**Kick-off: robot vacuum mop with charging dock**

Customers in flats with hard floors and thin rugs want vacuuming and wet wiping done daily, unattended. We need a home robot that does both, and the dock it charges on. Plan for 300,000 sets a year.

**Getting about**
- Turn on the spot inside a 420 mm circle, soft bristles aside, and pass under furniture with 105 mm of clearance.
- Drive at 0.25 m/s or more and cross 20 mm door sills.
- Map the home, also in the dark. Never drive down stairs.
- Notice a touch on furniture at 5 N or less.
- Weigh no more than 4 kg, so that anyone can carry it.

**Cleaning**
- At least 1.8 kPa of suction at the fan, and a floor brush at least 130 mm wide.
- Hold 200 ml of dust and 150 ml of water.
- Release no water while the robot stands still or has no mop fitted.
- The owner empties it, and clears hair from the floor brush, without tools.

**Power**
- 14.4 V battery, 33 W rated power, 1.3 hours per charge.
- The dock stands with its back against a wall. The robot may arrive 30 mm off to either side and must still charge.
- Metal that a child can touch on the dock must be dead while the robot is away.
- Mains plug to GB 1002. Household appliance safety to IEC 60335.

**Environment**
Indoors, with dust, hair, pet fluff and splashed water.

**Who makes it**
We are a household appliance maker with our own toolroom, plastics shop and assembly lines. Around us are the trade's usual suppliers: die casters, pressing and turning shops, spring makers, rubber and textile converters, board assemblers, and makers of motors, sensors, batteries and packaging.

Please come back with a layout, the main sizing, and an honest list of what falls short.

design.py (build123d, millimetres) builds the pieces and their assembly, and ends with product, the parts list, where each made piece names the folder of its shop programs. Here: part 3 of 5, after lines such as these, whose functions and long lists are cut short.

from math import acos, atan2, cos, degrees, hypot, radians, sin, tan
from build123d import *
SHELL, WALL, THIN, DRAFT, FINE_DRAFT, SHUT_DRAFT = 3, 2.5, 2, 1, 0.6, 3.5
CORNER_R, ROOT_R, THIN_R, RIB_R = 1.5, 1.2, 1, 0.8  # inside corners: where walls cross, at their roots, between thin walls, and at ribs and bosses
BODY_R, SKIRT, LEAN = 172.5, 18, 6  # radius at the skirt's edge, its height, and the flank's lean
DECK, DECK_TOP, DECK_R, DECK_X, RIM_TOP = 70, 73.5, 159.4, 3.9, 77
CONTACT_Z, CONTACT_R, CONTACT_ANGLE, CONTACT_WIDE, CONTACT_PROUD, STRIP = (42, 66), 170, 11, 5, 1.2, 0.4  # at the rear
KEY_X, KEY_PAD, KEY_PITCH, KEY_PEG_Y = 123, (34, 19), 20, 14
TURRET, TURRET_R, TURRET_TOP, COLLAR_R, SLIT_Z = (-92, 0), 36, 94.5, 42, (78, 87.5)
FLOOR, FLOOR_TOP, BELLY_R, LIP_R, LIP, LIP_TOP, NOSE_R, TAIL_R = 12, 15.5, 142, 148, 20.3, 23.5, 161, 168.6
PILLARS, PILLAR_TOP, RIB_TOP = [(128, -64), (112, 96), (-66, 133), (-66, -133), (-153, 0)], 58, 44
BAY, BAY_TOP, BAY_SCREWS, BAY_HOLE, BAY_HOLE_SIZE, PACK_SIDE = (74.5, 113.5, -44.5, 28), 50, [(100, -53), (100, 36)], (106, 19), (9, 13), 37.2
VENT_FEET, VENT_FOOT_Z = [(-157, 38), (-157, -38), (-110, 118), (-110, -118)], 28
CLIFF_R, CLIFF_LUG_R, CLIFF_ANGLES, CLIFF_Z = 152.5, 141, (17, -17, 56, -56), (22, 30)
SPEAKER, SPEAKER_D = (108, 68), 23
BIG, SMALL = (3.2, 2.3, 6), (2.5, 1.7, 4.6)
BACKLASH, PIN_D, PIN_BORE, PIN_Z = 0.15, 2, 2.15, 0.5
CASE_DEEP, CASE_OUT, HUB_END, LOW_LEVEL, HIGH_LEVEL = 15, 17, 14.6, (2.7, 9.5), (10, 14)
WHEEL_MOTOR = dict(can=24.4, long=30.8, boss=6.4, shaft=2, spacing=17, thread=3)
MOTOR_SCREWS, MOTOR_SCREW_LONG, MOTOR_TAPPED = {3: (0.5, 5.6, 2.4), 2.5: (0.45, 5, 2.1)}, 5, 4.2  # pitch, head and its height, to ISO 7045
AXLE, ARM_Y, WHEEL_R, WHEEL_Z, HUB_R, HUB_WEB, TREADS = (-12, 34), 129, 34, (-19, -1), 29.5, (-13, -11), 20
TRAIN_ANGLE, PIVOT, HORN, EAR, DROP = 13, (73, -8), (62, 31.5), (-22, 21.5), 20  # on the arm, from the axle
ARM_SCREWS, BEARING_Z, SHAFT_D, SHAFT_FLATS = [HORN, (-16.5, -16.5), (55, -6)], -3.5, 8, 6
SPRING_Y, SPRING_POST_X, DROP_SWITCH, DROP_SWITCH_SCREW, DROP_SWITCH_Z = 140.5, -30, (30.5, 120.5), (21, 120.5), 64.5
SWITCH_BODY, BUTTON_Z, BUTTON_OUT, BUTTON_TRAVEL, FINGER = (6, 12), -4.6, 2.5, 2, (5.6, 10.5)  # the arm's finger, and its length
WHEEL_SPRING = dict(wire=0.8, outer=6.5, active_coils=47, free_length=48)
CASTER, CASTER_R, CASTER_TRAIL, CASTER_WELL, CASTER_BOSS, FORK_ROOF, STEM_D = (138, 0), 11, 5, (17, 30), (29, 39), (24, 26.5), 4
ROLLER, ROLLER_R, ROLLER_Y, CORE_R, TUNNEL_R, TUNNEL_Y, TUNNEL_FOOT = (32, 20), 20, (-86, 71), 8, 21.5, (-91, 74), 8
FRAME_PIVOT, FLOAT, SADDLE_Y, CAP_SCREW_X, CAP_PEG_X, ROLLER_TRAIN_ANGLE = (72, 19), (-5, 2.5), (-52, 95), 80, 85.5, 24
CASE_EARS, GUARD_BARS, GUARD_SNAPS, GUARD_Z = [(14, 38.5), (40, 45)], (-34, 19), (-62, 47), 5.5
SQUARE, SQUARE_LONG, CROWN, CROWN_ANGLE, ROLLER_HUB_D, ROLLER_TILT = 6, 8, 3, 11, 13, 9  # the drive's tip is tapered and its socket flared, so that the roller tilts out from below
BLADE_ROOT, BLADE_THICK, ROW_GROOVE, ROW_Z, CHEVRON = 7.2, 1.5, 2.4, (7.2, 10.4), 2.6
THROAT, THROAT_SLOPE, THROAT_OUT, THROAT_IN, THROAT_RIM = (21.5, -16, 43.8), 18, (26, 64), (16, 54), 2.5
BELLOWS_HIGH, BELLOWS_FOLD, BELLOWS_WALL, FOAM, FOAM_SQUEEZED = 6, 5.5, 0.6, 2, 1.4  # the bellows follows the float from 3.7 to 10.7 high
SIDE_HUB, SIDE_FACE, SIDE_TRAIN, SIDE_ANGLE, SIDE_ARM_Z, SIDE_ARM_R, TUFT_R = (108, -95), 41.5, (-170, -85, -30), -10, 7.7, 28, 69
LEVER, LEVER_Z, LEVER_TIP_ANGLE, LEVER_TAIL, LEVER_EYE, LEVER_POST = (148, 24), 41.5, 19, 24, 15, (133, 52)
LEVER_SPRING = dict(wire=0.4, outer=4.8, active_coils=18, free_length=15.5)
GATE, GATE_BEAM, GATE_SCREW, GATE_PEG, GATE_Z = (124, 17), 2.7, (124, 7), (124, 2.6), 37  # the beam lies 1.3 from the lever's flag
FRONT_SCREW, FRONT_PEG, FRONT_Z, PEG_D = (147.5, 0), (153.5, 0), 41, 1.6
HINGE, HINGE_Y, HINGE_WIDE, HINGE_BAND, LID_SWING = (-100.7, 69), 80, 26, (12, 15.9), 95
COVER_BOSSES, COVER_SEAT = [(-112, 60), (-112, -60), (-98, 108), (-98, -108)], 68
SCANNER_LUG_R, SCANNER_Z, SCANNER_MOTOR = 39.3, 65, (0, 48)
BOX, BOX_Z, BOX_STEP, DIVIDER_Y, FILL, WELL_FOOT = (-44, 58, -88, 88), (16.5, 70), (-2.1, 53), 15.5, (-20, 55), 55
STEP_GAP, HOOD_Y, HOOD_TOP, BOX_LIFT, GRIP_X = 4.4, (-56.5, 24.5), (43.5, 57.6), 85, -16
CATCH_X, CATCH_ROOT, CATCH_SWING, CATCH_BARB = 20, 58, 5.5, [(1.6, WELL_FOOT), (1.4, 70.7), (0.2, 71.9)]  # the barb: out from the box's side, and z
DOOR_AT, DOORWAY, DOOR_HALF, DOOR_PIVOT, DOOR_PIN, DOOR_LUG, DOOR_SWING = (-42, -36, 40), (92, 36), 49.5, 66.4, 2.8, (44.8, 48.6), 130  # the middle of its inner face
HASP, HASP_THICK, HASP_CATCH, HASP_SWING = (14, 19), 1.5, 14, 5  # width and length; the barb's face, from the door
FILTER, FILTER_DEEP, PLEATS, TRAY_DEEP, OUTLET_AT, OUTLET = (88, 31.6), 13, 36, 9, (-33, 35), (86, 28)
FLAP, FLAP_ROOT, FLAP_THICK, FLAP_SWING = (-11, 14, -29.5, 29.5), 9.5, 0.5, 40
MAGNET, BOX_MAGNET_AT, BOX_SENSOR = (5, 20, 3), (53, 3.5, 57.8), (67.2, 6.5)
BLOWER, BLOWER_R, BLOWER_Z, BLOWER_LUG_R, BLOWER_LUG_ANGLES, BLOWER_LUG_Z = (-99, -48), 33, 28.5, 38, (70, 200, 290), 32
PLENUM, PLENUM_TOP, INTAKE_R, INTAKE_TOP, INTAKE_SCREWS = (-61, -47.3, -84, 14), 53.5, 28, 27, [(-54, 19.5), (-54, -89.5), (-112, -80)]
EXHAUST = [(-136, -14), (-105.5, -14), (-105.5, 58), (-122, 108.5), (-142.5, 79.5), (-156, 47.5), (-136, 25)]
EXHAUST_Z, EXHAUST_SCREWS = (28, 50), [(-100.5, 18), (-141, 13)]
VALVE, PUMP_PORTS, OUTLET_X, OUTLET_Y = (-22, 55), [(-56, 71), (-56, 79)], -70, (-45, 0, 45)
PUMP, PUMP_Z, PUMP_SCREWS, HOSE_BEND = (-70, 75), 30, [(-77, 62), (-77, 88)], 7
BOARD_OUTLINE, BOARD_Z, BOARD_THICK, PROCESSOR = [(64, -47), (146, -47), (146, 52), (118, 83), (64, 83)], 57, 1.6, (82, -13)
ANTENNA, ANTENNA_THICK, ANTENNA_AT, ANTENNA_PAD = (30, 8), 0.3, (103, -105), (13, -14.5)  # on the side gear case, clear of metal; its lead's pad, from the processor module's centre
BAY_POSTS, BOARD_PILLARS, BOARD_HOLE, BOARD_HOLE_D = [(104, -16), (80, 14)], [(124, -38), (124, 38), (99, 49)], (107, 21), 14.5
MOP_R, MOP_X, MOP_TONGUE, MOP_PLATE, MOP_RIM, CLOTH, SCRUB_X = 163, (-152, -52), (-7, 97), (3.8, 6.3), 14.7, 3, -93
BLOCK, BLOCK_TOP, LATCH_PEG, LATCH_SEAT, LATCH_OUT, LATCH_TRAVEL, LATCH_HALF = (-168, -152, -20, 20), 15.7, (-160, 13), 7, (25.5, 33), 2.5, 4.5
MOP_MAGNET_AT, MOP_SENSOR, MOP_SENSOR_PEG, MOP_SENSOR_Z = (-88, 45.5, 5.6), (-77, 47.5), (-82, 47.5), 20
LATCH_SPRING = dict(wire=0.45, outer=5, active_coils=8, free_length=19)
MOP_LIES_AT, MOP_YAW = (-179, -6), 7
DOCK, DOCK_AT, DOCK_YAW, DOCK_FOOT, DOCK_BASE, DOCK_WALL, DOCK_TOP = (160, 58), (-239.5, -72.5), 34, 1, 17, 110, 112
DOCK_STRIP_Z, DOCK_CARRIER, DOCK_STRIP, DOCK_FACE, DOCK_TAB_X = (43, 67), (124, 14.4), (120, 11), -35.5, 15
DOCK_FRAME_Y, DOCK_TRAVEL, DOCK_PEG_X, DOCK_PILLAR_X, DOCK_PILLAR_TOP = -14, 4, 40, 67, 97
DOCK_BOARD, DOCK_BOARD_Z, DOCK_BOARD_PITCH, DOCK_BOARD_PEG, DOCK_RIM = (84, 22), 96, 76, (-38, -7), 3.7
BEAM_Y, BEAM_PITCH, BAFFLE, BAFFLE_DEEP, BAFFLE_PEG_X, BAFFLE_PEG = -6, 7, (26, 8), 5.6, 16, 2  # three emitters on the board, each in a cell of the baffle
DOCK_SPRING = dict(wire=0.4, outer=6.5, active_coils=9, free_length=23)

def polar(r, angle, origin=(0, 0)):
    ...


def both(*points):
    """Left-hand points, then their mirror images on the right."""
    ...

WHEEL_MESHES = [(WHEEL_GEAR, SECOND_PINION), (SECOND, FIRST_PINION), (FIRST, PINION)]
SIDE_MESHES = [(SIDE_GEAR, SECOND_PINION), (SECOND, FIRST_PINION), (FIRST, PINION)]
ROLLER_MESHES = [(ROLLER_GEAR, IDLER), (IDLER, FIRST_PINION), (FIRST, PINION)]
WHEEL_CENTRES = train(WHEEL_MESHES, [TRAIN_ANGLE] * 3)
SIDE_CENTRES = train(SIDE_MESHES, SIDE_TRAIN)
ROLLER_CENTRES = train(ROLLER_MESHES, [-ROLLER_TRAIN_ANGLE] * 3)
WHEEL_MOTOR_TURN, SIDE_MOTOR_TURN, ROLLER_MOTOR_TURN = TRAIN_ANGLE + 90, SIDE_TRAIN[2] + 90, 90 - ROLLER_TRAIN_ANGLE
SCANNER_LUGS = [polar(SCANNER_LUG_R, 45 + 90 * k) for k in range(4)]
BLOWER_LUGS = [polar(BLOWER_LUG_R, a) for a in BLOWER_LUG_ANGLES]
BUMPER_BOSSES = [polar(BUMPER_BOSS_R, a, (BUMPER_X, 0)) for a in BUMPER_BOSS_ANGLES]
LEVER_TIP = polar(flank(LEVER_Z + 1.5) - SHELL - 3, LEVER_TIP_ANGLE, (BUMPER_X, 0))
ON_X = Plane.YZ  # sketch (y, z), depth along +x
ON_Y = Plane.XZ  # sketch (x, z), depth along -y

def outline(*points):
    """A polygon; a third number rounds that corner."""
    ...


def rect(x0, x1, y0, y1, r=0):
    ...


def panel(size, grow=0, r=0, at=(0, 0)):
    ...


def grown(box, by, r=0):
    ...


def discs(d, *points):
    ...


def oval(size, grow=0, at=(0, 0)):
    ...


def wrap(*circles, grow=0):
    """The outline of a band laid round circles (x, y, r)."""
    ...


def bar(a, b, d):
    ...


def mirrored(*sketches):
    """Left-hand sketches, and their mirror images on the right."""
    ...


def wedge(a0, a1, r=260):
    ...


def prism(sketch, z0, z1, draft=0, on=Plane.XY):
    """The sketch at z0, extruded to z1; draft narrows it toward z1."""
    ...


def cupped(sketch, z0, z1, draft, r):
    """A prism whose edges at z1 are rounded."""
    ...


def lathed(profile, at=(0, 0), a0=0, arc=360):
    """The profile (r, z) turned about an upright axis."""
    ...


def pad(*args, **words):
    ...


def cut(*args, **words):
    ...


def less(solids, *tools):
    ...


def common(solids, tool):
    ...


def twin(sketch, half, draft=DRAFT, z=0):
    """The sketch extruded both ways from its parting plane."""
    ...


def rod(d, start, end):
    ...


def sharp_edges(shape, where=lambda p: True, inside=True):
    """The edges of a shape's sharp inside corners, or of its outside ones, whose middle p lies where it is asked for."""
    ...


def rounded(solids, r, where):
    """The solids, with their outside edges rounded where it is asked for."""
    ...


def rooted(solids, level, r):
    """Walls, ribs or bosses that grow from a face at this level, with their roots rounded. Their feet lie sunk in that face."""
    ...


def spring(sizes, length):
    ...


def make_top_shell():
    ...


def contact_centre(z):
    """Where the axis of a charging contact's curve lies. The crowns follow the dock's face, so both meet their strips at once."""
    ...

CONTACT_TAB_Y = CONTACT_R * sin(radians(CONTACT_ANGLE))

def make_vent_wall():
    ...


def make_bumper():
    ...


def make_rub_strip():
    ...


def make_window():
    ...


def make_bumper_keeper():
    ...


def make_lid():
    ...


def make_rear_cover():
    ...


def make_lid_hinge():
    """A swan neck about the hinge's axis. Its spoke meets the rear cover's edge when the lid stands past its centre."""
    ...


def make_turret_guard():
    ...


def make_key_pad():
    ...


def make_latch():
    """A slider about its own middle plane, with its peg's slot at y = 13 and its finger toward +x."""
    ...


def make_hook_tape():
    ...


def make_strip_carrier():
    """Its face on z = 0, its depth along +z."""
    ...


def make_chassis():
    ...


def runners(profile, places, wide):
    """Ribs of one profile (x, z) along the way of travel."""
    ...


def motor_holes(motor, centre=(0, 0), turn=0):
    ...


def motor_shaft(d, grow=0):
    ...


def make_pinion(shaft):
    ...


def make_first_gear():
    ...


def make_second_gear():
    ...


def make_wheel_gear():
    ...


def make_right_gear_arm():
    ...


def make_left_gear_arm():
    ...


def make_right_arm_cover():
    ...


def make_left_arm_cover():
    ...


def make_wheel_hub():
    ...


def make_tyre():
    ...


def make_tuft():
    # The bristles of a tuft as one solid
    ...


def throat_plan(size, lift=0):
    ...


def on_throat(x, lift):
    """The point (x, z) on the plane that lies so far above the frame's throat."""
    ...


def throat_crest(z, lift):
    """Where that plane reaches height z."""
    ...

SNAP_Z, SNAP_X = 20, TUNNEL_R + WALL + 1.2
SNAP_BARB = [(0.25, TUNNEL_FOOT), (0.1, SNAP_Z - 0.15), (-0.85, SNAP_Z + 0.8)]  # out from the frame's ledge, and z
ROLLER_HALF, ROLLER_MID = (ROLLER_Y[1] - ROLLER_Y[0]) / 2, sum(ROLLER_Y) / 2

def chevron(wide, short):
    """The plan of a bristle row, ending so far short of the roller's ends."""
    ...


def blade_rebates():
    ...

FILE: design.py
def make_roller_shell():
    """Half of the roller's core, along y, with its seam on z = 0: rebates for the blades, a groove for a bristle row, seats for the shaft, and half of the square drive."""
    rooms = [rect(-15, 15, a + 1.25, b - 1.25) for a, b in ((1.25 - ROLLER_HALF, -20), (-20, 20), (20, 62), (62, ROLLER_HALF - 1.5))]
    square, crown = Rot(0, 0, 45) * panel((SQUARE, SQUARE)), ROLLER_HALF + SQUARE_LONG - CROWN
    with BuildPart() as shell:
        pad(discs(2 * CORE_R), ROLLER_HALF + 1, 0.8 - ROLLER_HALF, on=ON_Y)
        pad(discs(2 * CORE_R), 0.8 - ROLLER_HALF, -ROLLER_HALF, 75, ON_Y)
        pad(chevron(ROW_GROOVE + 3.2, 2), CORE_R - 3.5, ROW_Z[1], DRAFT)
        pad(panel((2 * CORE_R + 6, 2 * ROLLER_HALF - 4)), 0, BLADE_THICK / 2 + 1.5)
        add(prism(rect(-15, 15, -ROLLER_HALF, ROLLER_HALF + 1), 0, 20, DRAFT), mode=Mode.INTERSECT)
        add(common(prism(rooms, 0, 10, DRAFT), rod(2 * (CORE_R - THIN), (0, -ROLLER_HALF, 0), (0, ROLLER_HALF, 0))) + rod(4.04, (0, -ROLLER_HALF - 1, 0), (0, ROLLER_HALF - 3, 0)), mode=Mode.SUBTRACT)
        add(blade_rebates(), mode=Mode.SUBTRACT)
        cut(chevron(ROW_GROOVE + 0.1, 3.5), ROW_Z[1], ROW_Z[0], FINE_DRAFT)
        add(common(prism(square, 1 - ROLLER_HALF, -crown, on=ON_Y) + prism(square, -crown, -crown - CROWN, CROWN_ANGLE, ON_Y), prism(panel((20, 200)), 0, 10)))
    return shell.part


def blade_outline():
    end = ROLLER_HALF - 3.7
    notches = [rect(y - ROLLER_MID - 2, y - ROLLER_MID + 2, 11.6, ROLLER_R + 1, 0.8) for y in GUARD_BARS]
    return rect(-end, end, BLADE_ROOT, ROLLER_R - 0.5, 0.8) - notches


def make_roller_blade():
    with BuildPart() as blade:
        pad(blade_outline(), -BLADE_THICK / 2, BLADE_THICK / 2)
    return blade.part


def make_bristle_row():
    """A chevron of tufts on a backing strip that sits in the shell's groove."""
    # The tufts as one solid
    with BuildPart() as row:
        pad(chevron(ROW_GROOVE, 3.7), ROW_Z[0], ROLLER_R)
        add(rod(2 * ROLLER_R - 0.2, (0, -ROLLER_HALF, 0), (0, ROLLER_HALF, 0)), mode=Mode.INTERSECT)
        cut([panel((20, 4), at=(0, y - ROLLER_MID)) for y in GUARD_BARS], ROW_Z[1] + 0.6, ROLLER_R)
    return row.part


def make_roller_cap():
    """The roller's end bearing and hair shield: z outward from the roller's end, y up."""
    wall = ROLLER_Y[0] - TUNNEL_Y[0] - THIN - 0.45
    with BuildPart() as cap:
        pad(discs(21), wall - THIN, wall)
        pad(discs(21) - discs(17.6), wall - THIN, wall - THIN - 2)
        pad(discs(10) + rect(-5, 5, TUNNEL_FOOT - ROLLER[1], 0), wall, wall + 2.8)
        pad(rect(-5, 5, TUNNEL_FOOT - ROLLER[1], -9), wall - THIN, wall)
        pad(discs(8), wall, 8.4)
        cut(discs(4.2), 0, 7)
        cut(rect(-3, 3, -10, -5.5, 1), wall + 2.8, wall)
    return cap.part


def guard_hooks(profile):
    """A profile (out from the frame's ledge, z) at each of the guard's four hooks. They are ramped both ways, so a finger pulls the guard off."""
    sections = [outline(*[(ROLLER[0] + s * (SNAP_X + u), z) for u, z in profile]) for s in (1, -1)]
    return [s for y in GUARD_SNAPS for s in common(prism(sections, -y - 6, -y + 6, on=ON_Y), prism(rect(-10, 80, y - 4.8, y + 4.8), TUNNEL_FOOT, 25, 3))]


def make_brush_guard():
    x = ROLLER[0]
    with BuildPart() as guard:
        pad(rect(x - 28.5, x + 28.5, TUNNEL_Y[0] - 2, TUNNEL_Y[1] - 0.3, 3), GUARD_Z, TUNNEL_FOOT)
        chamfer(guard.edges().group_by(Axis.Z)[0], 1.2)
        spans = [ROLLER_Y[0] - 0.75, *GUARD_BARS, ROLLER_Y[1] + 0.25]
        cut([rect(x - 18, x + 18, a + 0.75, b - 0.75, 1) for a, b in zip(spans, spans[1:])], GUARD_Z, TUNNEL_FOOT, FINE_DRAFT)
        cut([rect(x + s * (SNAP_X - 1.9), x + s * (SNAP_X + SNAP_BARB[0][0]), y - 4.8, y + 4.8) for s in (1, -1) for y in GUARD_SNAPS], GUARD_Z, TUNNEL_FOOT)
        pad(rect(x - 19.6, x - 18, ROLLER_Y[0] + 2, ROLLER_Y[1] - 2), GUARD_Z, GUARD_Z - 2.5, FINE_DRAFT)
        add(runners([(x, GUARD_Z + 0.3), (x - 18, GUARD_Z - 2.7), (x - 19.6, GUARD_Z - 2.7), (x - 19.6, GUARD_Z + 0.3)], (ROLLER_Y[0] - 1.2, ROLLER_Y[1] + 0.5), 1.5))  # lift the lip's rib over a sill
        add(guard_hooks([*SNAP_BARB, (-0.85, SNAP_Z + 1.2), (0.4, SNAP_Z + 3.4), (1.45, SNAP_Z + 3.4), (1.7, TUNNEL_FOOT)]))
    return guard.part


def make_guard_lip():
    with BuildPart() as lip:
        pad(rect(ROLLER_Y[0] + 2, ROLLER_Y[1] - 2, 0.5, GUARD_Z, 0.6), 0, 1)
    return lip.part


def make_pivot_cap():
    peg = (CAP_PEG_X - CAP_SCREW_X, 0)
    with BuildPart() as cap:
        pad(wrap((0, 0, 2.7), (*peg, 2.2)) + bar((0, 0), (FRAME_PIVOT[0] - CAP_SCREW_X - 3.4, 0), 3.2), 0, THIN)
        cut([discs(SMALL[0]), discs(PEG_D + 0.15, peg)], 0, THIN)
    return cap.part


# Caster
CASTER_AXLE = [(-CASTER_TRAIL, -12, CASTER_R), (-CASTER_TRAIL, 12, CASTER_R)]


def make_caster_fork():
    low, high = FORK_ROOF
    with BuildPart() as fork:
        add(lathed([(0, high), (15, high, 1.5), (15.6, low - 4), (13.9, low - 4), (13.5, low), (0, low)]))
        cheeks = prism(outline((-CASTER_TRAIL - 6, low + 1), (9, low + 1), (-CASTER_TRAIL + 3, CASTER_R - 3.5, 2), (-CASTER_TRAIL - 3.5, CASTER_R - 3.5, 2)), -12, 12, on=ON_Y)
        add(common(prism([rect(-20, 20, s * 6.4, s * 9.6) for s in (1, -1)], low + 0.5, 4, FINE_DRAFT), cheeks))
        pad(discs(8), high, CASTER_BOSS[0])
        cut(discs(STEM_D - 0.08), low, CASTER_BOSS[0])
        add(rod(PIN_D - 0.04, *CASTER_AXLE), mode=Mode.SUBTRACT)
    return fork.part


def make_caster_roller():
    half = [(PIN_BORE / 2, 6.2), (2.6, 6.2), (2.8, 1), (CASTER_R - 2.8, 1), (CASTER_R - 2.7, 6), (CASTER_R - 1.2, 6), (CASTER_R - 0.1, 3, 5)]
    with BuildPart() as roller:
        add(lathed([*half, (CASTER_R, 0), *[(p[0], -p[1], *p[2:]) for p in half[::-1]]]))
    return roller.part


STEM_HEAD, STEM_GROOVE, STEM_TOP = (7, 1.4), (3.2, CASTER_BOSS[1] + 0.2, CASTER_BOSS[1] + 1.2), CASTER_BOSS[1] + 2.6


def stem_profile(groove=True):
    r, under = STEM_D / 2, FORK_ROOF[0]
    d, z0, z1 = STEM_GROOVE
    return [(0, under - STEM_HEAD[1]), (STEM_HEAD[0] / 2 - 0.3, under - STEM_HEAD[1]), (STEM_HEAD[0] / 2, under - STEM_HEAD[1] + 0.3), (STEM_HEAD[0] / 2, under), (r, under),
            *([(r, z0), (d / 2, z0), (d / 2, z1), (r, z1)] if groove else []), (r, STEM_TOP - 0.4), (r - 0.4, STEM_TOP), (0, STEM_TOP)]


def make_caster_stem():
    with BuildPart() as stem:
        add(lathed(stem_profile()))
    return stem.part


def make_bumper_lever():
    """Its tip bears on the bumper."""
    tip = (LEVER_TIP[0] - LEVER[0], LEVER_TIP[1] - LEVER[1])
    with BuildPart() as lever:
        add(twin(bar((0, 0), tip, 6) + bar((0, 0), (-LEVER_TAIL, 0), 6), 1.5, 0))
        add(twin(discs(8), 3, 0))
        cut([discs(4.8), discs(1.6, (-LEVER_EYE, 1))], -3, 3)
    return lever.part


# Dust and water box, air path, water path
HOOD_GAP = BELLOWS_HIGH + THIN + FOAM_SQUEEZED


def box_step(grow=0):
    """What the box leaves free for the roller module, with a hood over the throat duct."""
    def relief(gap, front, top, y0, y1):
        profile = outline((-20, 10), on_throat(-20, gap + grow), throat_crest(top + grow, gap + grow), (100, top + grow), (100, 10))
        block = common(prism(profile, -120, 120, on=ON_Y), prism(rect(BOX_STEP[0] - grow, front + grow, y0 - grow, y1 + grow), 10, DECK, DRAFT))
        return rounded(block, THIN_R + grow, lambda p: p.Z > FLOOR)[0]

    return [(relief(STEP_GAP, 80, BOX_STEP[1], -100, 100) + relief(HOOD_GAP, HOOD_TOP[0] + 0.8, HOOD_TOP[1], *HOOD_Y)).solid()]


DOOR_SEAT = DOOR_AT[0] + FOAM_SQUEEZED
BOX_ROOMS = [(DOOR_SEAT + 1.6, BOX[1] - THIN, BOX[2] + THIN, DIVIDER_Y - 0.8), (BOX[0] + THIN, BOX[1] - THIN, DIVIDER_Y + 0.8, BOX[3] - THIN)]  # dust, water
DOOR_PLANE = Plane(DOOR_AT, x_dir=(0, 1, 0), z_dir=(1, 0, 0))
OUTLET_PLANE = Plane((PLENUM[1] - 0.5, *OUTLET_AT), x_dir=(0, 1, 0), z_dir=(1, 0, 0))
DOOR_LUG_SPANS = [(DOOR_AT[1] + s * DOOR_LUG[0], DOOR_AT[1] + s * DOOR_LUG[1]) for s in (1, -1)]


def box_rooms():
    """The dust room has a hump over the magnet's pocket."""
    dust, water = prism([grown(room, 0, 4) for room in BOX_ROOMS], BOX_Z[1], BOX_Z[0] + THIN, FINE_DRAFT)
    (x, y, z), step, margin = BOX_MAGNET_AT, box_step(THIN), RIB_R + THIN
    hump = cupped(rect(x - MAGNET[0] / 2 - margin, BOX[1] + 5, y - MAGNET[1] / 2 - margin, BOX[3], WALL), BOX_STEP[1], z + MAGNET[2] + 1.5, DRAFT, THIN)
    return rounded(less([dust], step, hump) + less([water], step), THIN_R, lambda p: p.Z < BOX_Z[1] - 0.1)


def door_recess(reach):
    """The door's flat seat, and the doorway through it."""
    seat = prism(rect(BOX[2] - 2, DOOR_AT[1] + DOOR_HALF + 0.6, BOX_Z[0] - 1, BOX_Z[1]), DOOR_SEAT, DOOR_SEAT - reach, on=ON_X)
    return seat + prism(panel(DOORWAY, r=4), 0, FOAM_SQUEEZED + 3, on=DOOR_PLANE)

def hinge_notches():
    """They take the door's pins from above; pegs on the cover shut them."""
    r = DOOR_PIN / 2 + 0.1
    notch = outline((DOOR_AT[0] - r - 0.05, BOX_Z[1]), (DOOR_AT[0] - r, DOOR_PIVOT - r, 1.2), (DOOR_AT[0] + r, DOOR_PIVOT - r, 1.2), (DOOR_AT[0] + r + 0.05, BOX_Z[1]))
    return [s for a, b in DOOR_LUG_SPANS for s in prism(notch, -min(a, b) + 0.1, -max(a, b) - 0.1, on=ON_Y)]


def make_dust_and_water_box():
    x, y = DOOR_AT[:2]
    roof, catch = BOX_Z[0] + HASP_THICK + 0.25, x + HASP_CATCH
    with BuildPart() as box:
        add(cupped(grown(BOX, 0, 6), BOX_Z[1], BOX_Z[0], FINE_DRAFT, THIN_R + THIN))
        add(box_step(), mode=Mode.SUBTRACT)
        add(box_rooms(), mode=Mode.SUBTRACT)
        cut(throat_plan(THROAT_IN, HOOD_GAP + 1), 62, 44, DRAFT)
        cut(discs(7, VALVE), BOX_Z[0], BOX_Z[0] + THIN)
        # Seat, hinge lugs and catch of the door, with room for a fingertip
        pad(rect(DOOR_SEAT, x + HASP[1] + 12, y - HASP[0] / 2 - 3, y + HASP[0] / 2 + 3), BOX_Z[0] + 1, DOOR_AT[2] - DOORWAY[1] / 2 - 0.2, DRAFT)
        add(door_recess(10), mode=Mode.SUBTRACT)
        add(common(prism([rect(a, b, DOOR_PIVOT - 2.8, BOX_Z[1] + 1) for a, b in DOOR_LUG_SPANS], DOOR_SEAT + 0.5, x - SHELL, FINE_DRAFT, ON_X), prism(panel((200, 200)), 0, BOX_Z[1])))
        add(hinge_notches(), mode=Mode.SUBTRACT)
        cut(rect(x, x + HASP[1], y - HASP[0] / 2 - 1, y + HASP[0] / 2 + 1), BOX_Z[0], roof)
        cut(rect(x + HASP[1] - 2.5, x + HASP[1] + 10, y - HASP[0] / 2 - 1, y + HASP[0] / 2 + 1), BOX_Z[0], roof + 1.7, DRAFT)
        pad(outline((catch - 3.4, roof), (catch - 0.6, roof - 1), (catch, roof - 1), (catch, roof)), -y - 3, -y + 3, on=ON_Y)
        # Pocket for the magnet that tells the robot that its box is in: it lies on the flat between the rounds, in a bed of glue
        add(cupped(panel(MAGNET, RIB_R + 0.1, THIN_R, BOX_MAGNET_AT[:2]), BOX_STEP[1], BOX_MAGNET_AT[2] + MAGNET[2], FINE_DRAFT, RIB_R), mode=Mode.SUBTRACT)
    return box.part


def make_box_cover():
    """Finger and thumb pinch it across the divider, between the tank's valve and the intake's gasket."""
    top, grips = BOX_Z[1] + WALL, [(GRIP_X, DIVIDER_Y + s * 13) for s in (1, -1)]
    with BuildPart() as cover:
        pad(grown(BOX, 0, 6) - rect(BOX[0] - 2, DOOR_SEAT, DOOR_AT[1] - DOOR_LUG[0], DOOR_AT[1] + DOOR_LUG[0]), BOX_Z[1], top)  # the door swings up into the notch
        pad([grown(room, -0.2, 3.8) - grown(room, -1.8, 2.2) for room in BOX_ROOMS], BOX_Z[1], BOX_Z[1] - 2)
        add(rooted(cupped([panel((36, 19), r=7, at=p) for p in grips], BOX_Z[1], top - 10, 3, THIN_R + THIN), BOX_Z[1], ROOT_R))
        add(cupped([panel((32, 15), r=5, at=p) for p in grips], top, top - 8, 3, THIN_R), mode=Mode.SUBTRACT)
        cut(discs(16, FILL), BOX_Z[1], top)
        pad([rect(DOOR_AT[0] - 1.2, DOOR_AT[0] + 1.2, a, b) for a, b in DOOR_LUG_SPANS], BOX_Z[1], DOOR_PIVOT + DOOR_PIN / 2 + 0.2)
        tabs = [outline(*[(s * (BOX[3] + u), BOX_Z[1] + z) for u, z in ((-1, 0), (1.1, 0), (1.1, 0.9), (0, 2), (-1, 2))]) for s in (1, -1)]
        pad(tabs, CATCH_X - 3, CATCH_X + 3, on=ON_X)  # ramps for the catches
    return cover.part


def make_fill_plug():
    with BuildPart() as plug:
        pad(wrap((0, 0, 10.5), (14, 0, 4)), 0, 1)
        add(lathed([(6, 0), (8.25, 0), (8.25, -WALL), (8.5, -3), (7.4, -4.5), (6.2, -4.5)]))
        cut(discs(0.6), 0, 1)  # vent, too fine to drip
    return plug.part


HASP_Y = BOX_Z[0] + 0.1 - DOOR_AT[2]


def hasp_eye(reach):
    return prism(rect(-3.3, 3.3, HASP_CATCH - 4.5, HASP_CATCH + 0.05), -HASP_Y - HASP_THICK - 0.2, -HASP_Y + reach, on=ON_Y)


def make_dust_door():
    """Its inner face on z = 0, y upward. It hangs on two pins, carries the filter in a tray, and shuts with a hasp under the box."""
    pivot, leaf, top = DOOR_PIVOT - DOOR_AT[2], DOOR_LUG[0] - 0.3, DOORWAY[1] / 2 + 3.3
    with BuildPart() as door:
        pad(rect(-DOOR_HALF, DOOR_HALF, HASP_Y, top, 2) + rect(-leaf, leaf, 0, pivot), 0, -SHELL)
        cut(outline((HASP_Y - 0.6, -SHELL + 1.5), (HASP_Y + 1.6, -SHELL), (HASP_Y - 0.6, -SHELL)), -60, 60, on=ON_X)  # leads past the intake's gasket
        cut(outline((pivot, -1.8), (pivot, -SHELL), (pivot - 1.2, -SHELL)), -60, 60, on=ON_X)  # swings past the box's wall
        add(rod(DOOR_PIN, (-DOOR_LUG[1], pivot, 0), (DOOR_LUG[1], pivot, 0)))
        pad(panel(FILTER, 1.5, 3.5), 0, TRAY_DEEP, FINE_DRAFT)
        cut(panel(FILTER, 0.05, 2), TRAY_DEEP, 0, FINE_DRAFT)
        cut([rect(x - 12.5, x + 12.5, 1.5 - FILTER[1] / 2, 7, 2) for x in (-25, 2, 29)], 0, -SHELL)
        pad(rect(-HASP[0] / 2, HASP[0] / 2, HASP_Y, HASP_Y + HASP_THICK), 0, HASP[1], FINE_DRAFT)
        add(hasp_eye(1), mode=Mode.SUBTRACT)
    return door.part


def make_door_gasket():
    with BuildPart() as gasket:
        pad(panel(DOORWAY, 3.2, 5) - panel(DOORWAY, r=4), 0, FOAM)
    return gasket.part


def make_inlet_flap():
    """Glued along its upper edge. The air lifts it, and it falls shut when the blower stops."""
    with BuildPart() as flap:
        pad(grown(FLAP, 0, 2), 0, FLAP_THICK)
    return flap.part


def intake_windows(reach):
    return prism(panel((PLENUM[3] - PLENUM[2] + 10, 60), at=(sum(PLENUM[2:]) / 2, 35)), PLENUM[1] - 0.5, PLENUM[1] + reach, on=ON_X) + prism([panel((26, 26), r=2, at=(OUTLET_AT[0] + 28 * k, OUTLET_AT[1])) for k in (-1, 0, 1)], PLENUM[1] - 3.5, PLENUM[1], on=ON_X)


def intake_rooms():
    return cupped(rect(PLENUM[0] + THIN, PLENUM[1] - WALL, PLENUM[2] + THIN, PLENUM[3] - THIN, 1.6), FLOOR_TOP, PLENUM_TOP - THIN, FINE_DRAFT, THIN_R) + cupped(intake_plan(-THIN), FLOOR_TOP, INTAKE_TOP - THIN, DRAFT, THIN_R)


def intake_plan(grow):
    return discs(2 * (INTAKE_R + grow), BLOWER) + rect(BLOWER[0], PLENUM[0] + 5, BLOWER[1] - INTAKE_R - grow, BLOWER[1] + INTAKE_R + grow)


def make_intake_duct():
    with BuildPart() as duct:
        add(cupped(grown(PLENUM, 0, 3), FLOOR_TOP, PLENUM_TOP, FINE_DRAFT, WALL) + cupped(intake_plan(0), FLOOR_TOP, INTAKE_TOP, DRAFT, THIN_R + THIN))
        fillet(sharp_edges(duct.part), THIN_R)
        pad([bar(p, q, 6.2) for p, q in zip(INTAKE_SCREWS, [(-54, 10), (-54, -80), BLOWER])], FLOOR_TOP, FLOOR_TOP + THIN)
        pad(discs(BIG[2], *INTAKE_SCREWS), FLOOR_TOP, FLOOR_TOP + 9.5, DRAFT)
        add(intake_rooms(), mode=Mode.SUBTRACT)
        add(intake_windows(2), mode=Mode.SUBTRACT)
        cut(discs(32, BLOWER), INTAKE_TOP - THIN, INTAKE_TOP)
        cut(discs(BIG[1], *INTAKE_SCREWS), FLOOR_TOP, FLOOR_TOP + 7.7)
    return duct.part


def make_intake_gasket():
    with BuildPart() as gasket:
        pad(panel(OUTLET, 3, 4) - panel(OUTLET, -1.6, 2), 0, 4)
    return gasket.part


def make_blower_gasket():
    with BuildPart() as gasket:
        pad(discs(48) - discs(33), 0, 2)
    return gasket.part


def exhaust_inside():
    with BuildSketch() as sketch:
        add(outline(*EXHAUST))
        offset(amount=-THIN, kind=Kind.INTERSECTION)
    return sketch.sketch


def exhaust_room():
    return cupped(outline((-133.8, -20), (-107.7, -20), (-107.7, 57.6), (-126.5, 115), (-150, 90), (-160, 55.3), (-133.8, 25.8)), EXHAUST_Z[0], EXHAUST_Z[1] - THIN, DRAFT, THIN_R)


def exhaust_skin():
    """The duct's outside. Its two mouths lean more than its walls, for the mould to shut off on."""
    inlet_y, (start, middle, end) = EXHAUST[0][1], EXHAUST[3:6]
    start, end = [(2 * x - middle[0], 2 * y - middle[1]) for x, y in (start, end)]
    return common(prism(outline(*EXHAUST), *EXHAUST_Z, DRAFT), prism(outline((0, inlet_y), start, middle, end, (end[0], inlet_y)), *EXHAUST_Z, SHUT_DRAFT))


def make_exhaust_duct():
    with BuildPart() as duct:
        add(exhaust_skin())
        pad([rect(-120, x + side * 3.5, y - 3.5, y + 3.5, 1.5) for (x, y), side in zip(EXHAUST_SCREWS, (1, -1))], EXHAUST_Z[0], EXHAUST_Z[0] + THIN)
        add(exhaust_room(), mode=Mode.SUBTRACT)
        cut(discs(BIG[0], *EXHAUST_SCREWS), EXHAUST_Z[0], EXHAUST_Z[0] + THIN)
    return duct.part


def manifold_runs():
    """Two channels under the floor: from the box to the pump, and from the pump to the outlets."""
    corner = (OUTLET_X, PUMP_PORTS[1][1])
    return [(VALVE, PUMP_PORTS[0]), (PUMP_PORTS[1], corner), (corner, (OUTLET_X, OUTLET_Y[0]))]


def make_water_manifold():
    runs = manifold_runs()
    with BuildPart() as manifold:
        pad([bar(a, b, 6.6) for a, b in runs] + [bar(*PUMP_PORTS, 6)], FLOOR, FLOOR - 2.8)
        cut([bar(a, b, 2.8) for a, b in runs], FLOOR, FLOOR - 1.5)
        cut([discs(d, (OUTLET_X, y)) for y, d in zip(OUTLET_Y, (1.4, 1, 1.2))], FLOOR, FLOOR - 3)
    return manifold.part


# Stamped pieces
CONTACT_TAB, DOCK_TAB = (4.1, 3), (4, 3)  # from bend to bend, and the folded end; width, and the folded end
FOLD = radians(90) * 1.5 * STRIP


def knee(centre, start, turn=90):
    """A bend in the strip, of one thickness inside."""
    return Pos(*centre) * ((discs(4 * STRIP) - discs(2 * STRIP)) & wedge(start, start + turn, 5))


CONTACT_TURN = 90 - degrees(acos((CONTACT_TAB_Y - STRIP) / (CONTACT_R - STRIP)))


def make_charging_contact(folded=True):
    """A curved strip about z, with its crown toward -x. The tab at each end is folded over behind the wall."""
    x, y = polar(CONTACT_R - STRIP, 180 - CONTACT_TURN)
    through, lug = CONTACT_TAB
    with BuildPart() as contact:
        crown = (discs(2 * (CONTACT_R + STRIP)) - discs(2 * CONTACT_R)) & wedge(180 - CONTACT_TURN, 180 + CONTACT_TURN)
        end = knee((x, y), 90, 90 - CONTACT_TURN) + rect(x, x + through + (0 if folded else FOLD + lug), y + STRIP, y + 2 * STRIP)
        if folded:
            end += knee((x + through, y), 0) + rect(x + through + STRIP, x + through + 2 * STRIP, y - lug, y)
        pad(crown + mirrored(end), -CONTACT_WIDE / 2, CONTACT_WIDE / 2)
    return contact.part


def make_dock_strip(folded=True):
    """Its face on z = 0. Two tabs pass through the carrier and are folded over behind it."""
    (wide, lug), y, back = DOCK_TAB, DOCK_STRIP[1] / 2 - 2 * STRIP, THIN - STRIP
    with BuildPart() as strip:
        pad(oval(DOCK_STRIP) - [panel((wide + 1.6, 2.4), at=(s * DOCK_TAB_X, s * DOCK_STRIP[1] / 2)) for s in (1, -1)], 0, STRIP)
        section = rect(y - 1, y, 0, STRIP) + knee((y, 2 * STRIP), -90) + rect(y + STRIP, y + 2 * STRIP, 2 * STRIP, back + (0 if folded else FOLD + lug))
        if folded:
            section += knee((y, back), 0) + rect(y - lug, y, THIN, THIN + STRIP)
        tab = prism(section, DOCK_TAB_X - wide / 2, DOCK_TAB_X + wide / 2, on=ON_X)[0]
        add([tab, Rot(0, 0, 180) * tab])
    return strip.part


def weight_outline():
    return panel((110, 22), r=4) - rect(-8, 8, 0.5, 20, 3)


def make_dock_weight():
    with BuildPart() as weight:
        pad(weight_outline(), 0, 4)
    return weight.part


def make_dock_foot():
    with BuildPart() as foot:
        pad(oval((40, 12)), 0, DOCK_FOOT)
    return foot.part


# Boards
def make_main_board():
    with BuildPart() as board:
        pad(outline(*BOARD_OUTLINE), 0, BOARD_THICK)
        cut([discs(SMALL[0], *BAY_POSTS, *BOARD_PILLARS), discs(BOARD_HOLE_D, BOARD_HOLE)], 0, BOARD_THICK)
    return board.part


def make_dock_board():
    with BuildPart() as board:
        pad(panel(DOCK_BOARD), 0, BOARD_THICK)
        cut(discs(SMALL[0], *[(s * DOCK_BOARD_PITCH / 2, 0) for s in (1, -1)], DOCK_BOARD_PEG), 0, BOARD_THICK)
        cut(discs(BAFFLE_PEG, *[(s * BAFFLE_PEG_X, BEAM_Y) for s in (1, -1)]), 0, BOARD_THICK)
    return board.part


# Bought parts, to their outer sizes
def make_screw(d, length, head, high):
    with BuildPart() as screw:
        add(lathed([(0, -length), (0.1 * d, -length), (d / 2, 0.8 * d - length), (d / 2, 0), (head / 2, 0), (head / 2, 0.55 * high), (0.33 * head, high), (0, high)]))
        cut(panel((0.5 * head, 0.1 * head)) + panel((0.1 * head, 0.5 * head)), high, 0.4 * high)
    return screw.part


def make_motor_screw(d):
    (_, head, high), tip = MOTOR_SCREWS[d], -MOTOR_SCREW_LONG
    with BuildPart() as screw:
        add(lathed([(0, tip), (0.38 * d, tip), (d / 2, tip + 0.12 * d), (d / 2, 0), (head / 2, 0), (head / 2, 0.45 * high), (0.29 * head, high), (0, high)]))
    return screw.part


def make_pin(d, length):
    with BuildPart() as pin:
        pad(discs(d), 0, length)
        chamfer(pin.edges().filter_by(GeomType.CIRCLE), d / 10)
    return pin.part


def make_ring(outer, inner, high):
    with BuildPart() as ring:
        pad(discs(outer) - discs(inner), 0, high)
    return ring.part


def make_caster_ring():
    """It springs out above the chassis's bore and keeps the caster in; a hand pulls it through."""
    with BuildPart() as ring:
        Torus(STEM_GROOVE[0] / 2 + 0.35, 0.35)
    return ring.part


def make_motor(frame, encoder=False):
    d, length = frame["can"], frame["long"]
    with BuildPart() as motor:
        pad(discs(d), 0, -length)
        fillet(motor.edges().group_by(Axis.Z)[-1], 0.8)
        pad(discs(frame["boss"]), 0, 1.6)
        pad([panel((0.5, 2.4), at=(s * (d / 2 - 3), 0)) for s in (1, -1)], -length, -length - (1 if encoder else 3))
        if encoder:
            pad(discs(d - 2) - discs(5), -length - 1, -length - 2)
            pad(rect(-6, 6, 7.4, 9.4), -length - 2, -length - 5)
        cut(discs(frame["shaft"] + 0.1), 2, -length)
        cut(discs(d - 9), -5, 3 - length)
        cut(discs(frame["thread"], *motor_holes(frame)), 0, -MOTOR_TAPPED)
    return motor.part


def make_rotor(frame, encoder=False):
    d, length = frame["can"], frame["long"]
    with BuildPart() as rotor:
        pad(discs(frame["shaft"]), 2.2, -length - (4.5 if encoder else 0))
        pad(motor_shaft(frame["shaft"]), 2.2, 7.5)
        pad(discs(d - 9.6), -5.2, 3.2 - length)
        if encoder:
            pad(discs(13), -length - 2.6, -length - 4.6)
    return rotor.part


def make_blower():
    x, r = -BLOWER_R, BLOWER_R
    with BuildPart() as blower:
        pad(discs(2 * r), 0, 16.5)
        fillet(blower.edges().group_by(Axis.Z)[-1], 3)
        pad(rect(x + 0.1, x + 23.6, 0, 37), 0, 19)
        pad([bar(p, (0, 0), 7) for p in BLOWER_LUGS], BLOWER_LUG_Z - BLOWER_Z, BLOWER_LUG_Z - BLOWER_Z + THIN)
        pad(discs(28), 16.5, 20)
        pad(outline((-15, -11, 3), (15, -11, 3), (9, 15, 3), (-9, 15, 3)), 20, 21.6)
        pad(rect(5, 10, -8, 4), 21.6, 23.5)
        add(prism(discs(2 * r - 4), 1.5, 14.5) + prism(rect(x + 2.2, x + 22, 0, 37), 1.5, 17.5) + prism(discs(30), 0, 1.5) + prism(discs(3.1), 14.5, 21) + prism(discs(BIG[0], *BLOWER_LUGS), 0, 10), mode=Mode.SUBTRACT)
    return blower.part


def make_impeller():
    with BuildPart() as impeller:
        pad(discs(52), 12.5, 14)
        pad(discs(52) - discs(29), 2.2, 3.4)
        pad([Rot(0, 0, 40 * k) * bar((12, 0), polar(25, 38), 1) for k in range(9)], 3.4, 12.5)
        pad(discs(3), 14, 20.8)
        pad(discs(12), 12.5, 7, 30)
    return impeller.part


def make_scanner_base():
    with BuildPart() as base:
        pad(wrap((0, 0, 33), (*SCANNER_MOTOR, 12)) + [bar(p, (0, 0), 7.4) for p in SCANNER_LUGS], SCANNER_Z, SCANNER_Z - THIN)
        pad(discs(58), SCANNER_Z - THIN, 54)
        pad(discs(24, SCANNER_MOTOR), SCANNER_Z - THIN, 48)
        pad(discs(9, SCANNER_MOTOR), SCANNER_Z, 69.5)
        add(prism(discs(SMALL[0], *SCANNER_LUGS), SCANNER_Z, 60) + prism(discs(20.2), SCANNER_Z, 57), mode=Mode.SUBTRACT)
    return base.part


def make_scanner_belt():
    circles = (0, 0, 28.05), (*SCANNER_MOTOR, 4.5)
    with BuildPart() as belt:
        pad(wrap(*circles, grow=1.5) - wrap(*circles), 66.8, 68.3)
    return belt.part


def make_scanner_head():
    with BuildPart() as head:
        add(lathed([(0, 57.1), (10, 57.1), (10, SCANNER_Z + 0.3), (28, SCANNER_Z + 0.3), (28, 70), (31, 70), (31, 90.5, 1.5), (0, 90.5)]))
        cut([discs(7, (-12, 83)), discs(8, (11, 83))], 24, 35, on=ON_X)
    return head.part


def make_battery():
    with BuildPart() as battery:
        pad(rect(-PACK_SIDE / 2, PACK_SIDE / 2, 0, PACK_SIDE, 9.2), -34.5, 34.5, on=ON_Y)
        pad(panel(BAY_HOLE_SIZE, at=(BAY_HOLE[0] - sum(BAY[:2]) / 2, BAY_HOLE[1] - sum(BAY[2:]) / 2)), 28, PACK_SIDE)  # terminal block
    return battery.part


def make_battery_contact():
    """Three spring blades in a housing that snaps into the bay's roof, so that the pack comes out from below."""
    half = BAY_HOLE_SIZE[1] / 2
    with BuildPart() as contact:
        pad(panel(BAY_HOLE_SIZE, -0.1), 0, 4)
        pad(panel(BAY_HOLE_SIZE, 1, 1), 0, -0.5)
        pad([panel((5, 2), at=(0, y)) for y in (-3.5, 0, 3.5)], -0.5, FLOOR + PACK_SIDE - BAY_TOP)
        pad([outline((s * (half - 0.2), WALL + 0.05), (s * (half + 0.4), WALL + 0.05), (s * (half - 0.2), 4)) for s in (1, -1)], -2.5, 2.5, on=ON_X)
        cut([panel((10, 0.8), at=(0, s * (half - 1.1))) for s in (1, -1)], 4, 0)
    return contact.part


def make_cliff_sensor():
    with BuildPart() as sensor:
        pad(panel((9.2, 20.2), r=1), *CLIFF_Z)
        pad(bar((0, 0), (CLIFF_LUG_R - CLIFF_R, 0), 6), LIP_TOP, LIP_TOP + 1.2)
        pad(discs(4.6, *both((0, 4))), CLIFF_Z[0], CLIFF_Z[0] - 1.4)
        cut(discs(SMALL[0], (CLIFF_LUG_R - CLIFF_R, 0)), LIP_TOP, LIP_TOP + 2)
    return sensor.part


def make_light_gate():
    screw, peg = (0, GATE_SCREW[1] - GATE[1]), (0, GATE_PEG[1] - GATE[1])
    with BuildPart() as gate:
        pad(rect(-3.5, 3.5, -5, 5), 0, 9)
        pad(wrap((0, 0, 3), (*screw, 3), (*peg, 2)), 0, 1.2)
        cut(rect(-4, 4, -1.5, 6), 2.5, 6.5)
        cut(panel((1.5, 0.5), at=(0, GATE_BEAM)), 2, 7)  # the beam's slits
        cut([discs(SMALL[0], screw), discs(PEG_D + 0.15, peg)], 0, 2)
    return gate.part


def make_front_sensor():
    with BuildPart() as sensor:
        pad(rect(4, 12, -15, 15, 1), 0, 9)
        pad(bar((0, 0), (6, 0), 6), 0, 1.2)
        pad(discs(5, *[(y, 4.5) for y in (-9, 0, 9)]), 12, 13.5, on=ON_X)
        cut([discs(SMALL[0]), discs(PEG_D + 0.15, (FRONT_PEG[0] - FRONT_SCREW[0], 0))], 0, 2)
    return sensor.part


def make_mop_sensor():
    """A Hall switch under its small board, over the carrier's magnet."""
    element, peg = (MOP_MAGNET_AT[0] - MOP_SENSOR[0], 0), (MOP_SENSOR_PEG[0] - MOP_SENSOR[0], 0)
    with BuildPart() as sensor:
        pad(rect(element[0] - 3, 3, -3.5, 3.5, 1), 0, 1.2)
        pad(panel((3, 1.6), at=element), 0, -1.1)
        cut([discs(SMALL[0]), discs(PEG_D + 0.15, peg)], 0, 2)
    return sensor.part


def make_drop_switch():
    """A micro switch under its small board, with its button toward +x."""
    screw, face = (DROP_SWITCH_SCREW[0] - DROP_SWITCH[0], 0), SWITCH_BODY[0] / 2
    with BuildPart() as switch:
        pad(rect(screw[0] - 2.7, face, -SWITCH_BODY[1] / 2, SWITCH_BODY[1] / 2), 0, 1.2)
        pad(panel(SWITCH_BODY), 0, -8)
        cut(panel((3.7, 3.1), at=(0, BUTTON_Z)), face - 2 - BUTTON_TRAVEL, face - 1, on=ON_X)
        cut(panel((2.1, 1.5), at=(0, BUTTON_Z)), face - 1, face, on=ON_X)
        cut(discs(SMALL[0], screw), 0, 2)
    return switch.part


def make_drop_button():
    face = SWITCH_BODY[0] / 2
    with BuildPart() as button:
        pad(panel((3.6, 3), at=(0, BUTTON_Z)), face - 2, face - 1, on=ON_X)
        pad(panel((2, 1.4), at=(0, BUTTON_Z)), face - 1, face + BUTTON_OUT, on=ON_X)
    return button.part


def make_key_switch():
    with BuildPart() as switch:
        pad(panel((6, 6)), 0, 3.5)
        pad(discs(3.5), 3.5, 5)
    return switch.part


def make_processor():
    with BuildPart() as module:
        pad(panel((30, 30)), 0, 1.2)
        pad(panel((28, 28), r=1), 1.2, 3.4)
    return module.part


def make_heat_sink():
    with BuildPart() as sink:
        pad(panel((28, 28)), 0, 6)
        cut([panel((2.2, 30), at=(3.8 * k, 0)) for k in range(-3, 4)], 2, 6)
    return sink.part


def make_antenna():
    with BuildPart() as antenna:
        pad(panel(ANTENNA, r=1), 0, ANTENNA_THICK)
    return antenna.part


def make_speaker():
    with BuildPart() as speaker:
        add(lathed([(0, 1), (9.5, 1), (9.5, 0), (SPEAKER_D / 2, 0), (SPEAKER_D / 2, 3), (7, 4), (7, 7), (0, 7)]))
    return speaker.part


def make_pump():
    """A diaphragm pump along x, with its two barbs toward +x."""
    ports, lugs = [(y - PUMP[1], 0) for _, y in PUMP_PORTS], [(x - PUMP[0], y - PUMP[1]) for x, y in PUMP_SCREWS]
    with BuildPart() as pump:
        pad(panel((17, 17), r=4), 0, -14, on=ON_X)
        pad(discs(15.5), -14, -33, on=ON_X)
        pad(discs(3.5, *ports), 0, 6, on=ON_X)
        pad(bar(*lugs, 7), -1, 1)
        add(prism(discs(1.6, *ports), 6, -6, on=ON_X) + prism(panel((10, 3)), -4, -7, on=ON_X) + prism(discs(BIG[0], *lugs), -1, 1), mode=Mode.SUBTRACT)
    return pump.part


def make_hose():
    """From a barb of the pump down to a spigot; the spigot's axis is z."""
    with BuildPart() as hose:
        with BuildLine(ON_Y):
            FilletPolyline((PUMP[0] - PUMP_PORTS[0][0] + 1, PUMP_Z), (0, PUMP_Z), (0, FLOOR_TOP + 1), radius=HOSE_BEND)
        with BuildSketch(Plane.XY.offset(FLOOR_TOP + 1)):
            Circle(2.5)
            Circle(1.5, mode=Mode.SUBTRACT)
        sweep()
    return hose.part


def make_tank_valve():
    """Only a short lip grips the spigot."""
    with BuildPart() as valve:
        add(lathed([(2.7, -1), (4.8, -1), (4.8, 0), (3.7, 0), (3.7, THIN), (3.95, THIN), (3, 3.4), (1.95, 3.4), (1.95, 2.9), (2.4, 2.3)]))
    return valve.part


def make_filter():
    """220 cm2 of paper in a frame with a foam edge and a pull tab."""
    # Without its mesh
    long, high = FILTER[0] / 2 - 1.2, FILTER[1] / 2 - 1.2
    pleats = [((long + 0.5) * (k / PLEATS - 1), 0.5 + 10.5 * (k % 2)) for k in range(2 * PLEATS + 1)]
    with BuildPart() as cartridge:
        pad(panel(FILTER, r=2) - panel((2 * long, 2 * high)), 0, FILTER_DEEP)
        pad(outline(*pleats, *[(u, z + 1.8) for u, z in pleats[::-1]]), -high - 0.5, high + 0.5, on=ON_Y)
        pad(rect(long, long + 1, -7, 7), FILTER_DEEP, FILTER_DEEP + 9)
    return cartridge.part


def make_magnet():
    with BuildPart() as magnet:
        pad(panel(MAGNET), 0, MAGNET[2])
    return magnet.part


def make_jack():
    """The dock's inlet, along y from the wall's outside."""
    with BuildPart() as jack:
        pad(panel((9.2, 9)), 0, 12, on=ON_Y)
        pad(panel((12, 9)), 0, -1, on=ON_Y)
        pad(panel((12, 9)), 3.2, 4.2, on=ON_Y)
        cut(discs(5.54), -1, 9, on=ON_Y)
    return jack.part


def make_plug():
    with BuildPart() as plug:
        pad(discs(5.5), 8.5, -1, on=ON_Y)
        pad(discs(9), -1, -10.8, on=ON_Y)
        pad(discs(7, (6.2, 0)), 0, -20, 3, on=ON_X)
    return plug.part


def make_adapter():
    with BuildPart() as adapter:
        pad(panel((52, 42), r=4), 0, 28)
        pad([panel((1.5, 6.3), at=(y, 14)) for y in (-6.35, 6.35)], 26, 42, on=ON_X)  # blades to GB 1002
    return adapter.part


# Where the modules lie
def frame_at(origin, z_dir, x_dir=(1, 0, 0)):
    return Plane(origin, x_dir=x_dir, z_dir=z_dir).location


ARMS = [frame_at((AXLE[0], side * ARM_Y, AXLE[1]), (0, side, 0)) for side in (1, -1)]  # left, right
ARM_FLIP = [-1, 1]  # the left arm is the right one's mirror image
ROLLER_CASE = frame_at((ROLLER[0], TUNNEL_Y[1], ROLLER[1]), (0, 1, 0))
SIDE_CASE = frame_at((*SIDE_HUB, SIDE_FACE), (0, 0, -1))
SIDE_BRUSH = Pos(*SIDE_HUB) * Rot(0, 0, SIDE_ANGLE)
ROLLER_AXIS = Pos(ROLLER[0], ROLLER_MID, ROLLER[1])
MOP = Pos(*MOP_LIES_AT, TURRET_TOP + MOP_PLATE[1]) * Rot(0, 0, MOP_YAW) * Rot(0, 180, 0)
DOCK_PLACE = Pos(*DOCK_AT) * Rot(0, 0, DOCK_YAW)
DOCK_FRAME = DOCK_PLACE * frame_at((0, DOCK_FRAME_Y, 0), (0, -1, 0))
DOCK_BOARD_PLACE = DOCK_FRAME * Pos(0, DOCK_BOARD_Z, 3)
DOCK_CARRIERS = [DOCK_PLACE * frame_at((0, DOCK_FACE - (DOCK_STRIP_Z[1] - z) * tan(radians(FINE_DRAFT)), z), (0, 1, 0)) for z in DOCK_STRIP_Z]
DOCK_SPRING_LONG = DOCK_FRAME_Y - DOCK_FACE - THIN
UP, DOWN = Rot(0, 0, 0), Rot(180, 0, 0)  # a screw's head above or below its work


def meshed(meshes, centres, start=0):
    """The places of a train's gears, each turned so that its teeth lie in its neighbour's gaps."""
    turns = [start]
    for (wheel, pinion), a, b in zip(meshes, centres, centres[1:]):
        line = degrees(atan2(b[1] - a[1], b[0] - a[0]))
        turns.append(line + 180 + 180 / pinion[0] - (turns[-1] - line) * wheel[0] / pinion[0])
    return [Pos(*c) * Rot(0, 0, t) for c, t in zip(centres, turns)]


def on_arms(points, z=0):
    return [arm * Pos(x, flip * y, z) for arm, flip in zip(ARMS, ARM_FLIP) for x, y in points]


WHEEL_TRAINS = [[arm * place for place in meshed(WHEEL_MESHES, [(x, flip * y) for x, y in WHEEL_CENTRES])] for arm, flip in zip(ARMS, ARM_FLIP)]
SIDE_TRAIN_PLACES = [SIDE_CASE * place for place in meshed(SIDE_MESHES, SIDE_CENTRES, -SIDE_ANGLE)]
ROLLER_TRAIN = [ROLLER_CASE * place for place in meshed(ROLLER_MESHES, ROLLER_CENTRES)]
TRAINS = [*WHEEL_TRAINS, SIDE_TRAIN_PLACES, ROLLER_TRAIN]
MOTORS = [*[place * Rot(0, 0, flip * TRAIN_ANGLE + 90) for place, flip in zip(on_arms([WHEEL_CENTRES[3]]), ARM_FLIP)], SIDE_CASE * Pos(*SIDE_CENTRES[3]) * Rot(0, 0, SIDE_MOTOR_TURN), ROLLER_CASE * Pos(*ROLLER_CENTRES[3]) * Rot(0, 0, ROLLER_MOTOR_TURN)]
WHEEL_SPRING_ENDS = (SPRING_POST_X + 2.35, AXLE[0] + HORN[0] - 2.56)
WHEEL_SPRING_Z = AXLE[1] + HORN[1]
LEVER_SPRING_ENDS = (LEVER[1] + 3, LEVER_POST[1] - 1.2)
LATCH_Z = (MOP_PLATE[1] + BLOCK_TOP) / 2
HOOK_TAPES = [(-60.5, 0, 0), (-112, 98, -38), (-112, -98, 38)]


def make_wheel_spring():
    # Drawn between post and horn; its hooks reach on round both
    return spring(WHEEL_SPRING, WHEEL_SPRING_ENDS[1] - WHEEL_SPRING_ENDS[0])


def make_lever_spring():
    # Drawn between lever and post; its hooks reach on through the eye and round the post
    return spring(LEVER_SPRING, LEVER_SPRING_ENDS[1] - LEVER_SPRING_ENDS[0])


def make_latch_spring():
    return spring(LATCH_SPRING, 2 * LATCH_SEAT)


def make_dock_spring():
    return spring(DOCK_SPRING, DOCK_SPRING_LONG)


if __name__ == "__main__":
    big_screw, small_screw, m3_screw, m2_5_screw = make_screw(2.9, 9.5, 5.5, 2.4), make_screw(2.2, 6.5, 4.2, 1.8), make_motor_screw(3), make_motor_screw(2.5)
    pinion, first_gear, second_gear, wheel_gear, hub, tyre = make_pinion(WHEEL_MOTOR["shaft"]), make_first_gear(), make_second_gear(), make_wheel_gear(), make_wheel_hub(), make_tyre()
    gear_pin, pivot_pin, outer_ring, inner_ring = make_pin(PIN_D, 16), make_pin(4, 45), make_ring(16, 10.7, 5), make_ring(10.6, SHAFT_D, 5)
    wheel_motor, wheel_rotor, wheel_spring, drop_switch = make_motor(WHEEL_MOTOR, encoder=True), make_rotor(WHEEL_MOTOR, encoder=True), make_wheel_spring(), make_drop_switch()
    hinge, contact, cliff_sensor, lever, lever_spring, gate = make_lid_hinge(), make_charging_contact(), make_cliff_sensor(), make_bumper_lever(), make_lever_spring(), make_light_gate()
    tuft, blade, bristles, pivot_cap, hose, key_switch, magnet = make_tuft(), make_roller_blade(), make_bristle_row(), make_pivot_cap(), make_hose(), make_key_switch(), make_magnet()
    latch, tape, strip_carrier, dock_strip, dock_spring, dock_foot = make_latch(), make_hook_tape(), make_strip_carrier(), make_dock_strip(), make_dock_spring(), make_dock_foot()
    assembly = Compound(children=[
        Location() * make_chassis(),  # Chassis-1
        Location() * make_top_shell(),  # Top shell-1
        Location() * make_vent_wall(),  # Vent wall-1
        *[Pos(contact_centre(z), 0, z) * contact for z in CONTACT_Z],  # Charging contact

        *[Pos(*p, PILLAR_TOP - WALL) * DOWN * big_screw for p in PILLARS],  # Body screw
        *[Pos(*p, VENT_FOOT_Z + WALL) * big_screw for p in VENT_FEET],  # Vent wall screw
        Location() * make_lid(),  # Lid-1
        *[frame_at((HINGE[0], y, HINGE[1]), (0, -1, 0)) * hinge for _, y in both((0, HINGE_Y))],  # Lid hinge
        Location() * make_rear_cover(),  # Rear cover-1
        *[Pos(*p, COVER_SEAT - THIN) * DOWN * small_screw for p in COVER_BOSSES],  # Rear cover screw
        Pos(KEY_X, 0) * make_key_pad(),  # Key pad-1
        Pos(*TURRET) * make_turret_guard(),  # Turret guard-1
        Pos(*TURRET) * make_scanner_base(),  # Laser scanner base-1
        Pos(*TURRET) * make_scanner_belt(),  # Laser scanner belt-1
        Pos(*TURRET) * make_scanner_head(),  # Laser scanner head-1
        *[Pos(*TURRET) * Pos(*p, SCANNER_Z - THIN) * DOWN * small_screw for p in SCANNER_LUGS],  # Turret screw
        Location() * make_bumper(),  # Bumper-1
        Location() * make_rub_strip(),  # Rub strip-1
        Location() * make_window(),  # Infrared window-1
        Location() * make_bumper_keeper(),  # Bumper keeper-1
        *[Pos(*p, SKIRT) * DOWN * small_screw for p in BUMPER_BOSSES],  # Bumper screw
        *[Pos(*p, LEVER_Z) * turn * lever for p, turn in zip(both(LEVER), (UP, DOWN))],  # Bumper lever
        *[Pos(*p, LEVER_Z + 3.2) * make_ring(6, 2.7, 0.5) for p in both(LEVER)],  # Lever washer
        *[Pos(*p, LEVER_Z + 3.7) * small_screw for p in both(LEVER)],  # Lever screw
        *[frame_at((LEVER_POST[0], s * LEVER_SPRING_ENDS[0], LEVER_Z), (0, s, 0)) * lever_spring for s in (1, -1)],  # Lever spring
        *[Pos(*p, GATE_Z) * Rot(0, 0, turn) * gate for p, turn in zip(both(GATE), (0, 180))],  # Bumper light gate
        *[Pos(*p, GATE_Z + 1.2) * small_screw for p in both(GATE_SCREW)],  # Sensor screw
        Pos(*FRONT_SCREW, FRONT_Z) * make_front_sensor(),  # Front infrared sensor-1
        Pos(*FRONT_SCREW, FRONT_Z + 1.2) * small_screw,  # Sensor screw
        *[Rot(0, 0, a) * Pos(CLIFF_R, 0) * cliff_sensor for a in CLIFF_ANGLES],  # Cliff sensor
        *[Pos(*polar(CLIFF_LUG_R, a), LIP_TOP + 1.2) * small_screw for a in CLIFF_ANGLES],  # Sensor screw
        Pos(*MOP_SENSOR, MOP_SENSOR_Z) * make_mop_sensor(),  # Mop sensor-1
        Pos(*MOP_SENSOR, MOP_SENSOR_Z + 1.2) * small_screw,  # Mop sensor screw-1
        Pos(*SPEAKER, FLOOR_TOP) * make_speaker(),  # Speaker-1
        Pos(*CASTER) * make_caster_fork(),  # Caster fork-1
        Pos(*CASTER) * make_caster_stem(),  # Caster stem-1
        Pos(*CASTER, sum(STEM_GROOVE[1:]) / 2) * make_caster_ring(),  # Caster ring-1
        Pos(*CASTER) * frame_at((-CASTER_TRAIL, -10, CASTER_R), (0, 1, 0)) * make_pin(PIN_D, 20),  # Caster axle-1
        Pos(*CASTER) * frame_at((-CASTER_TRAIL, 0, CASTER_R), (0, 1, 0)) * make_caster_roller(),  # Caster roller-1
        ARMS[0] * make_left_gear_arm(),  # Left gear arm-1
        ARMS[1] * make_right_gear_arm(),  # Right gear arm-1
        ARMS[0] * make_left_arm_cover(),  # Left arm cover-1
        ARMS[1] * make_right_arm_cover(),  # Right arm cover-1
        *[place * small_screw for place in on_arms(ARM_SCREWS, CASE_OUT - 1)],  # Arm screw
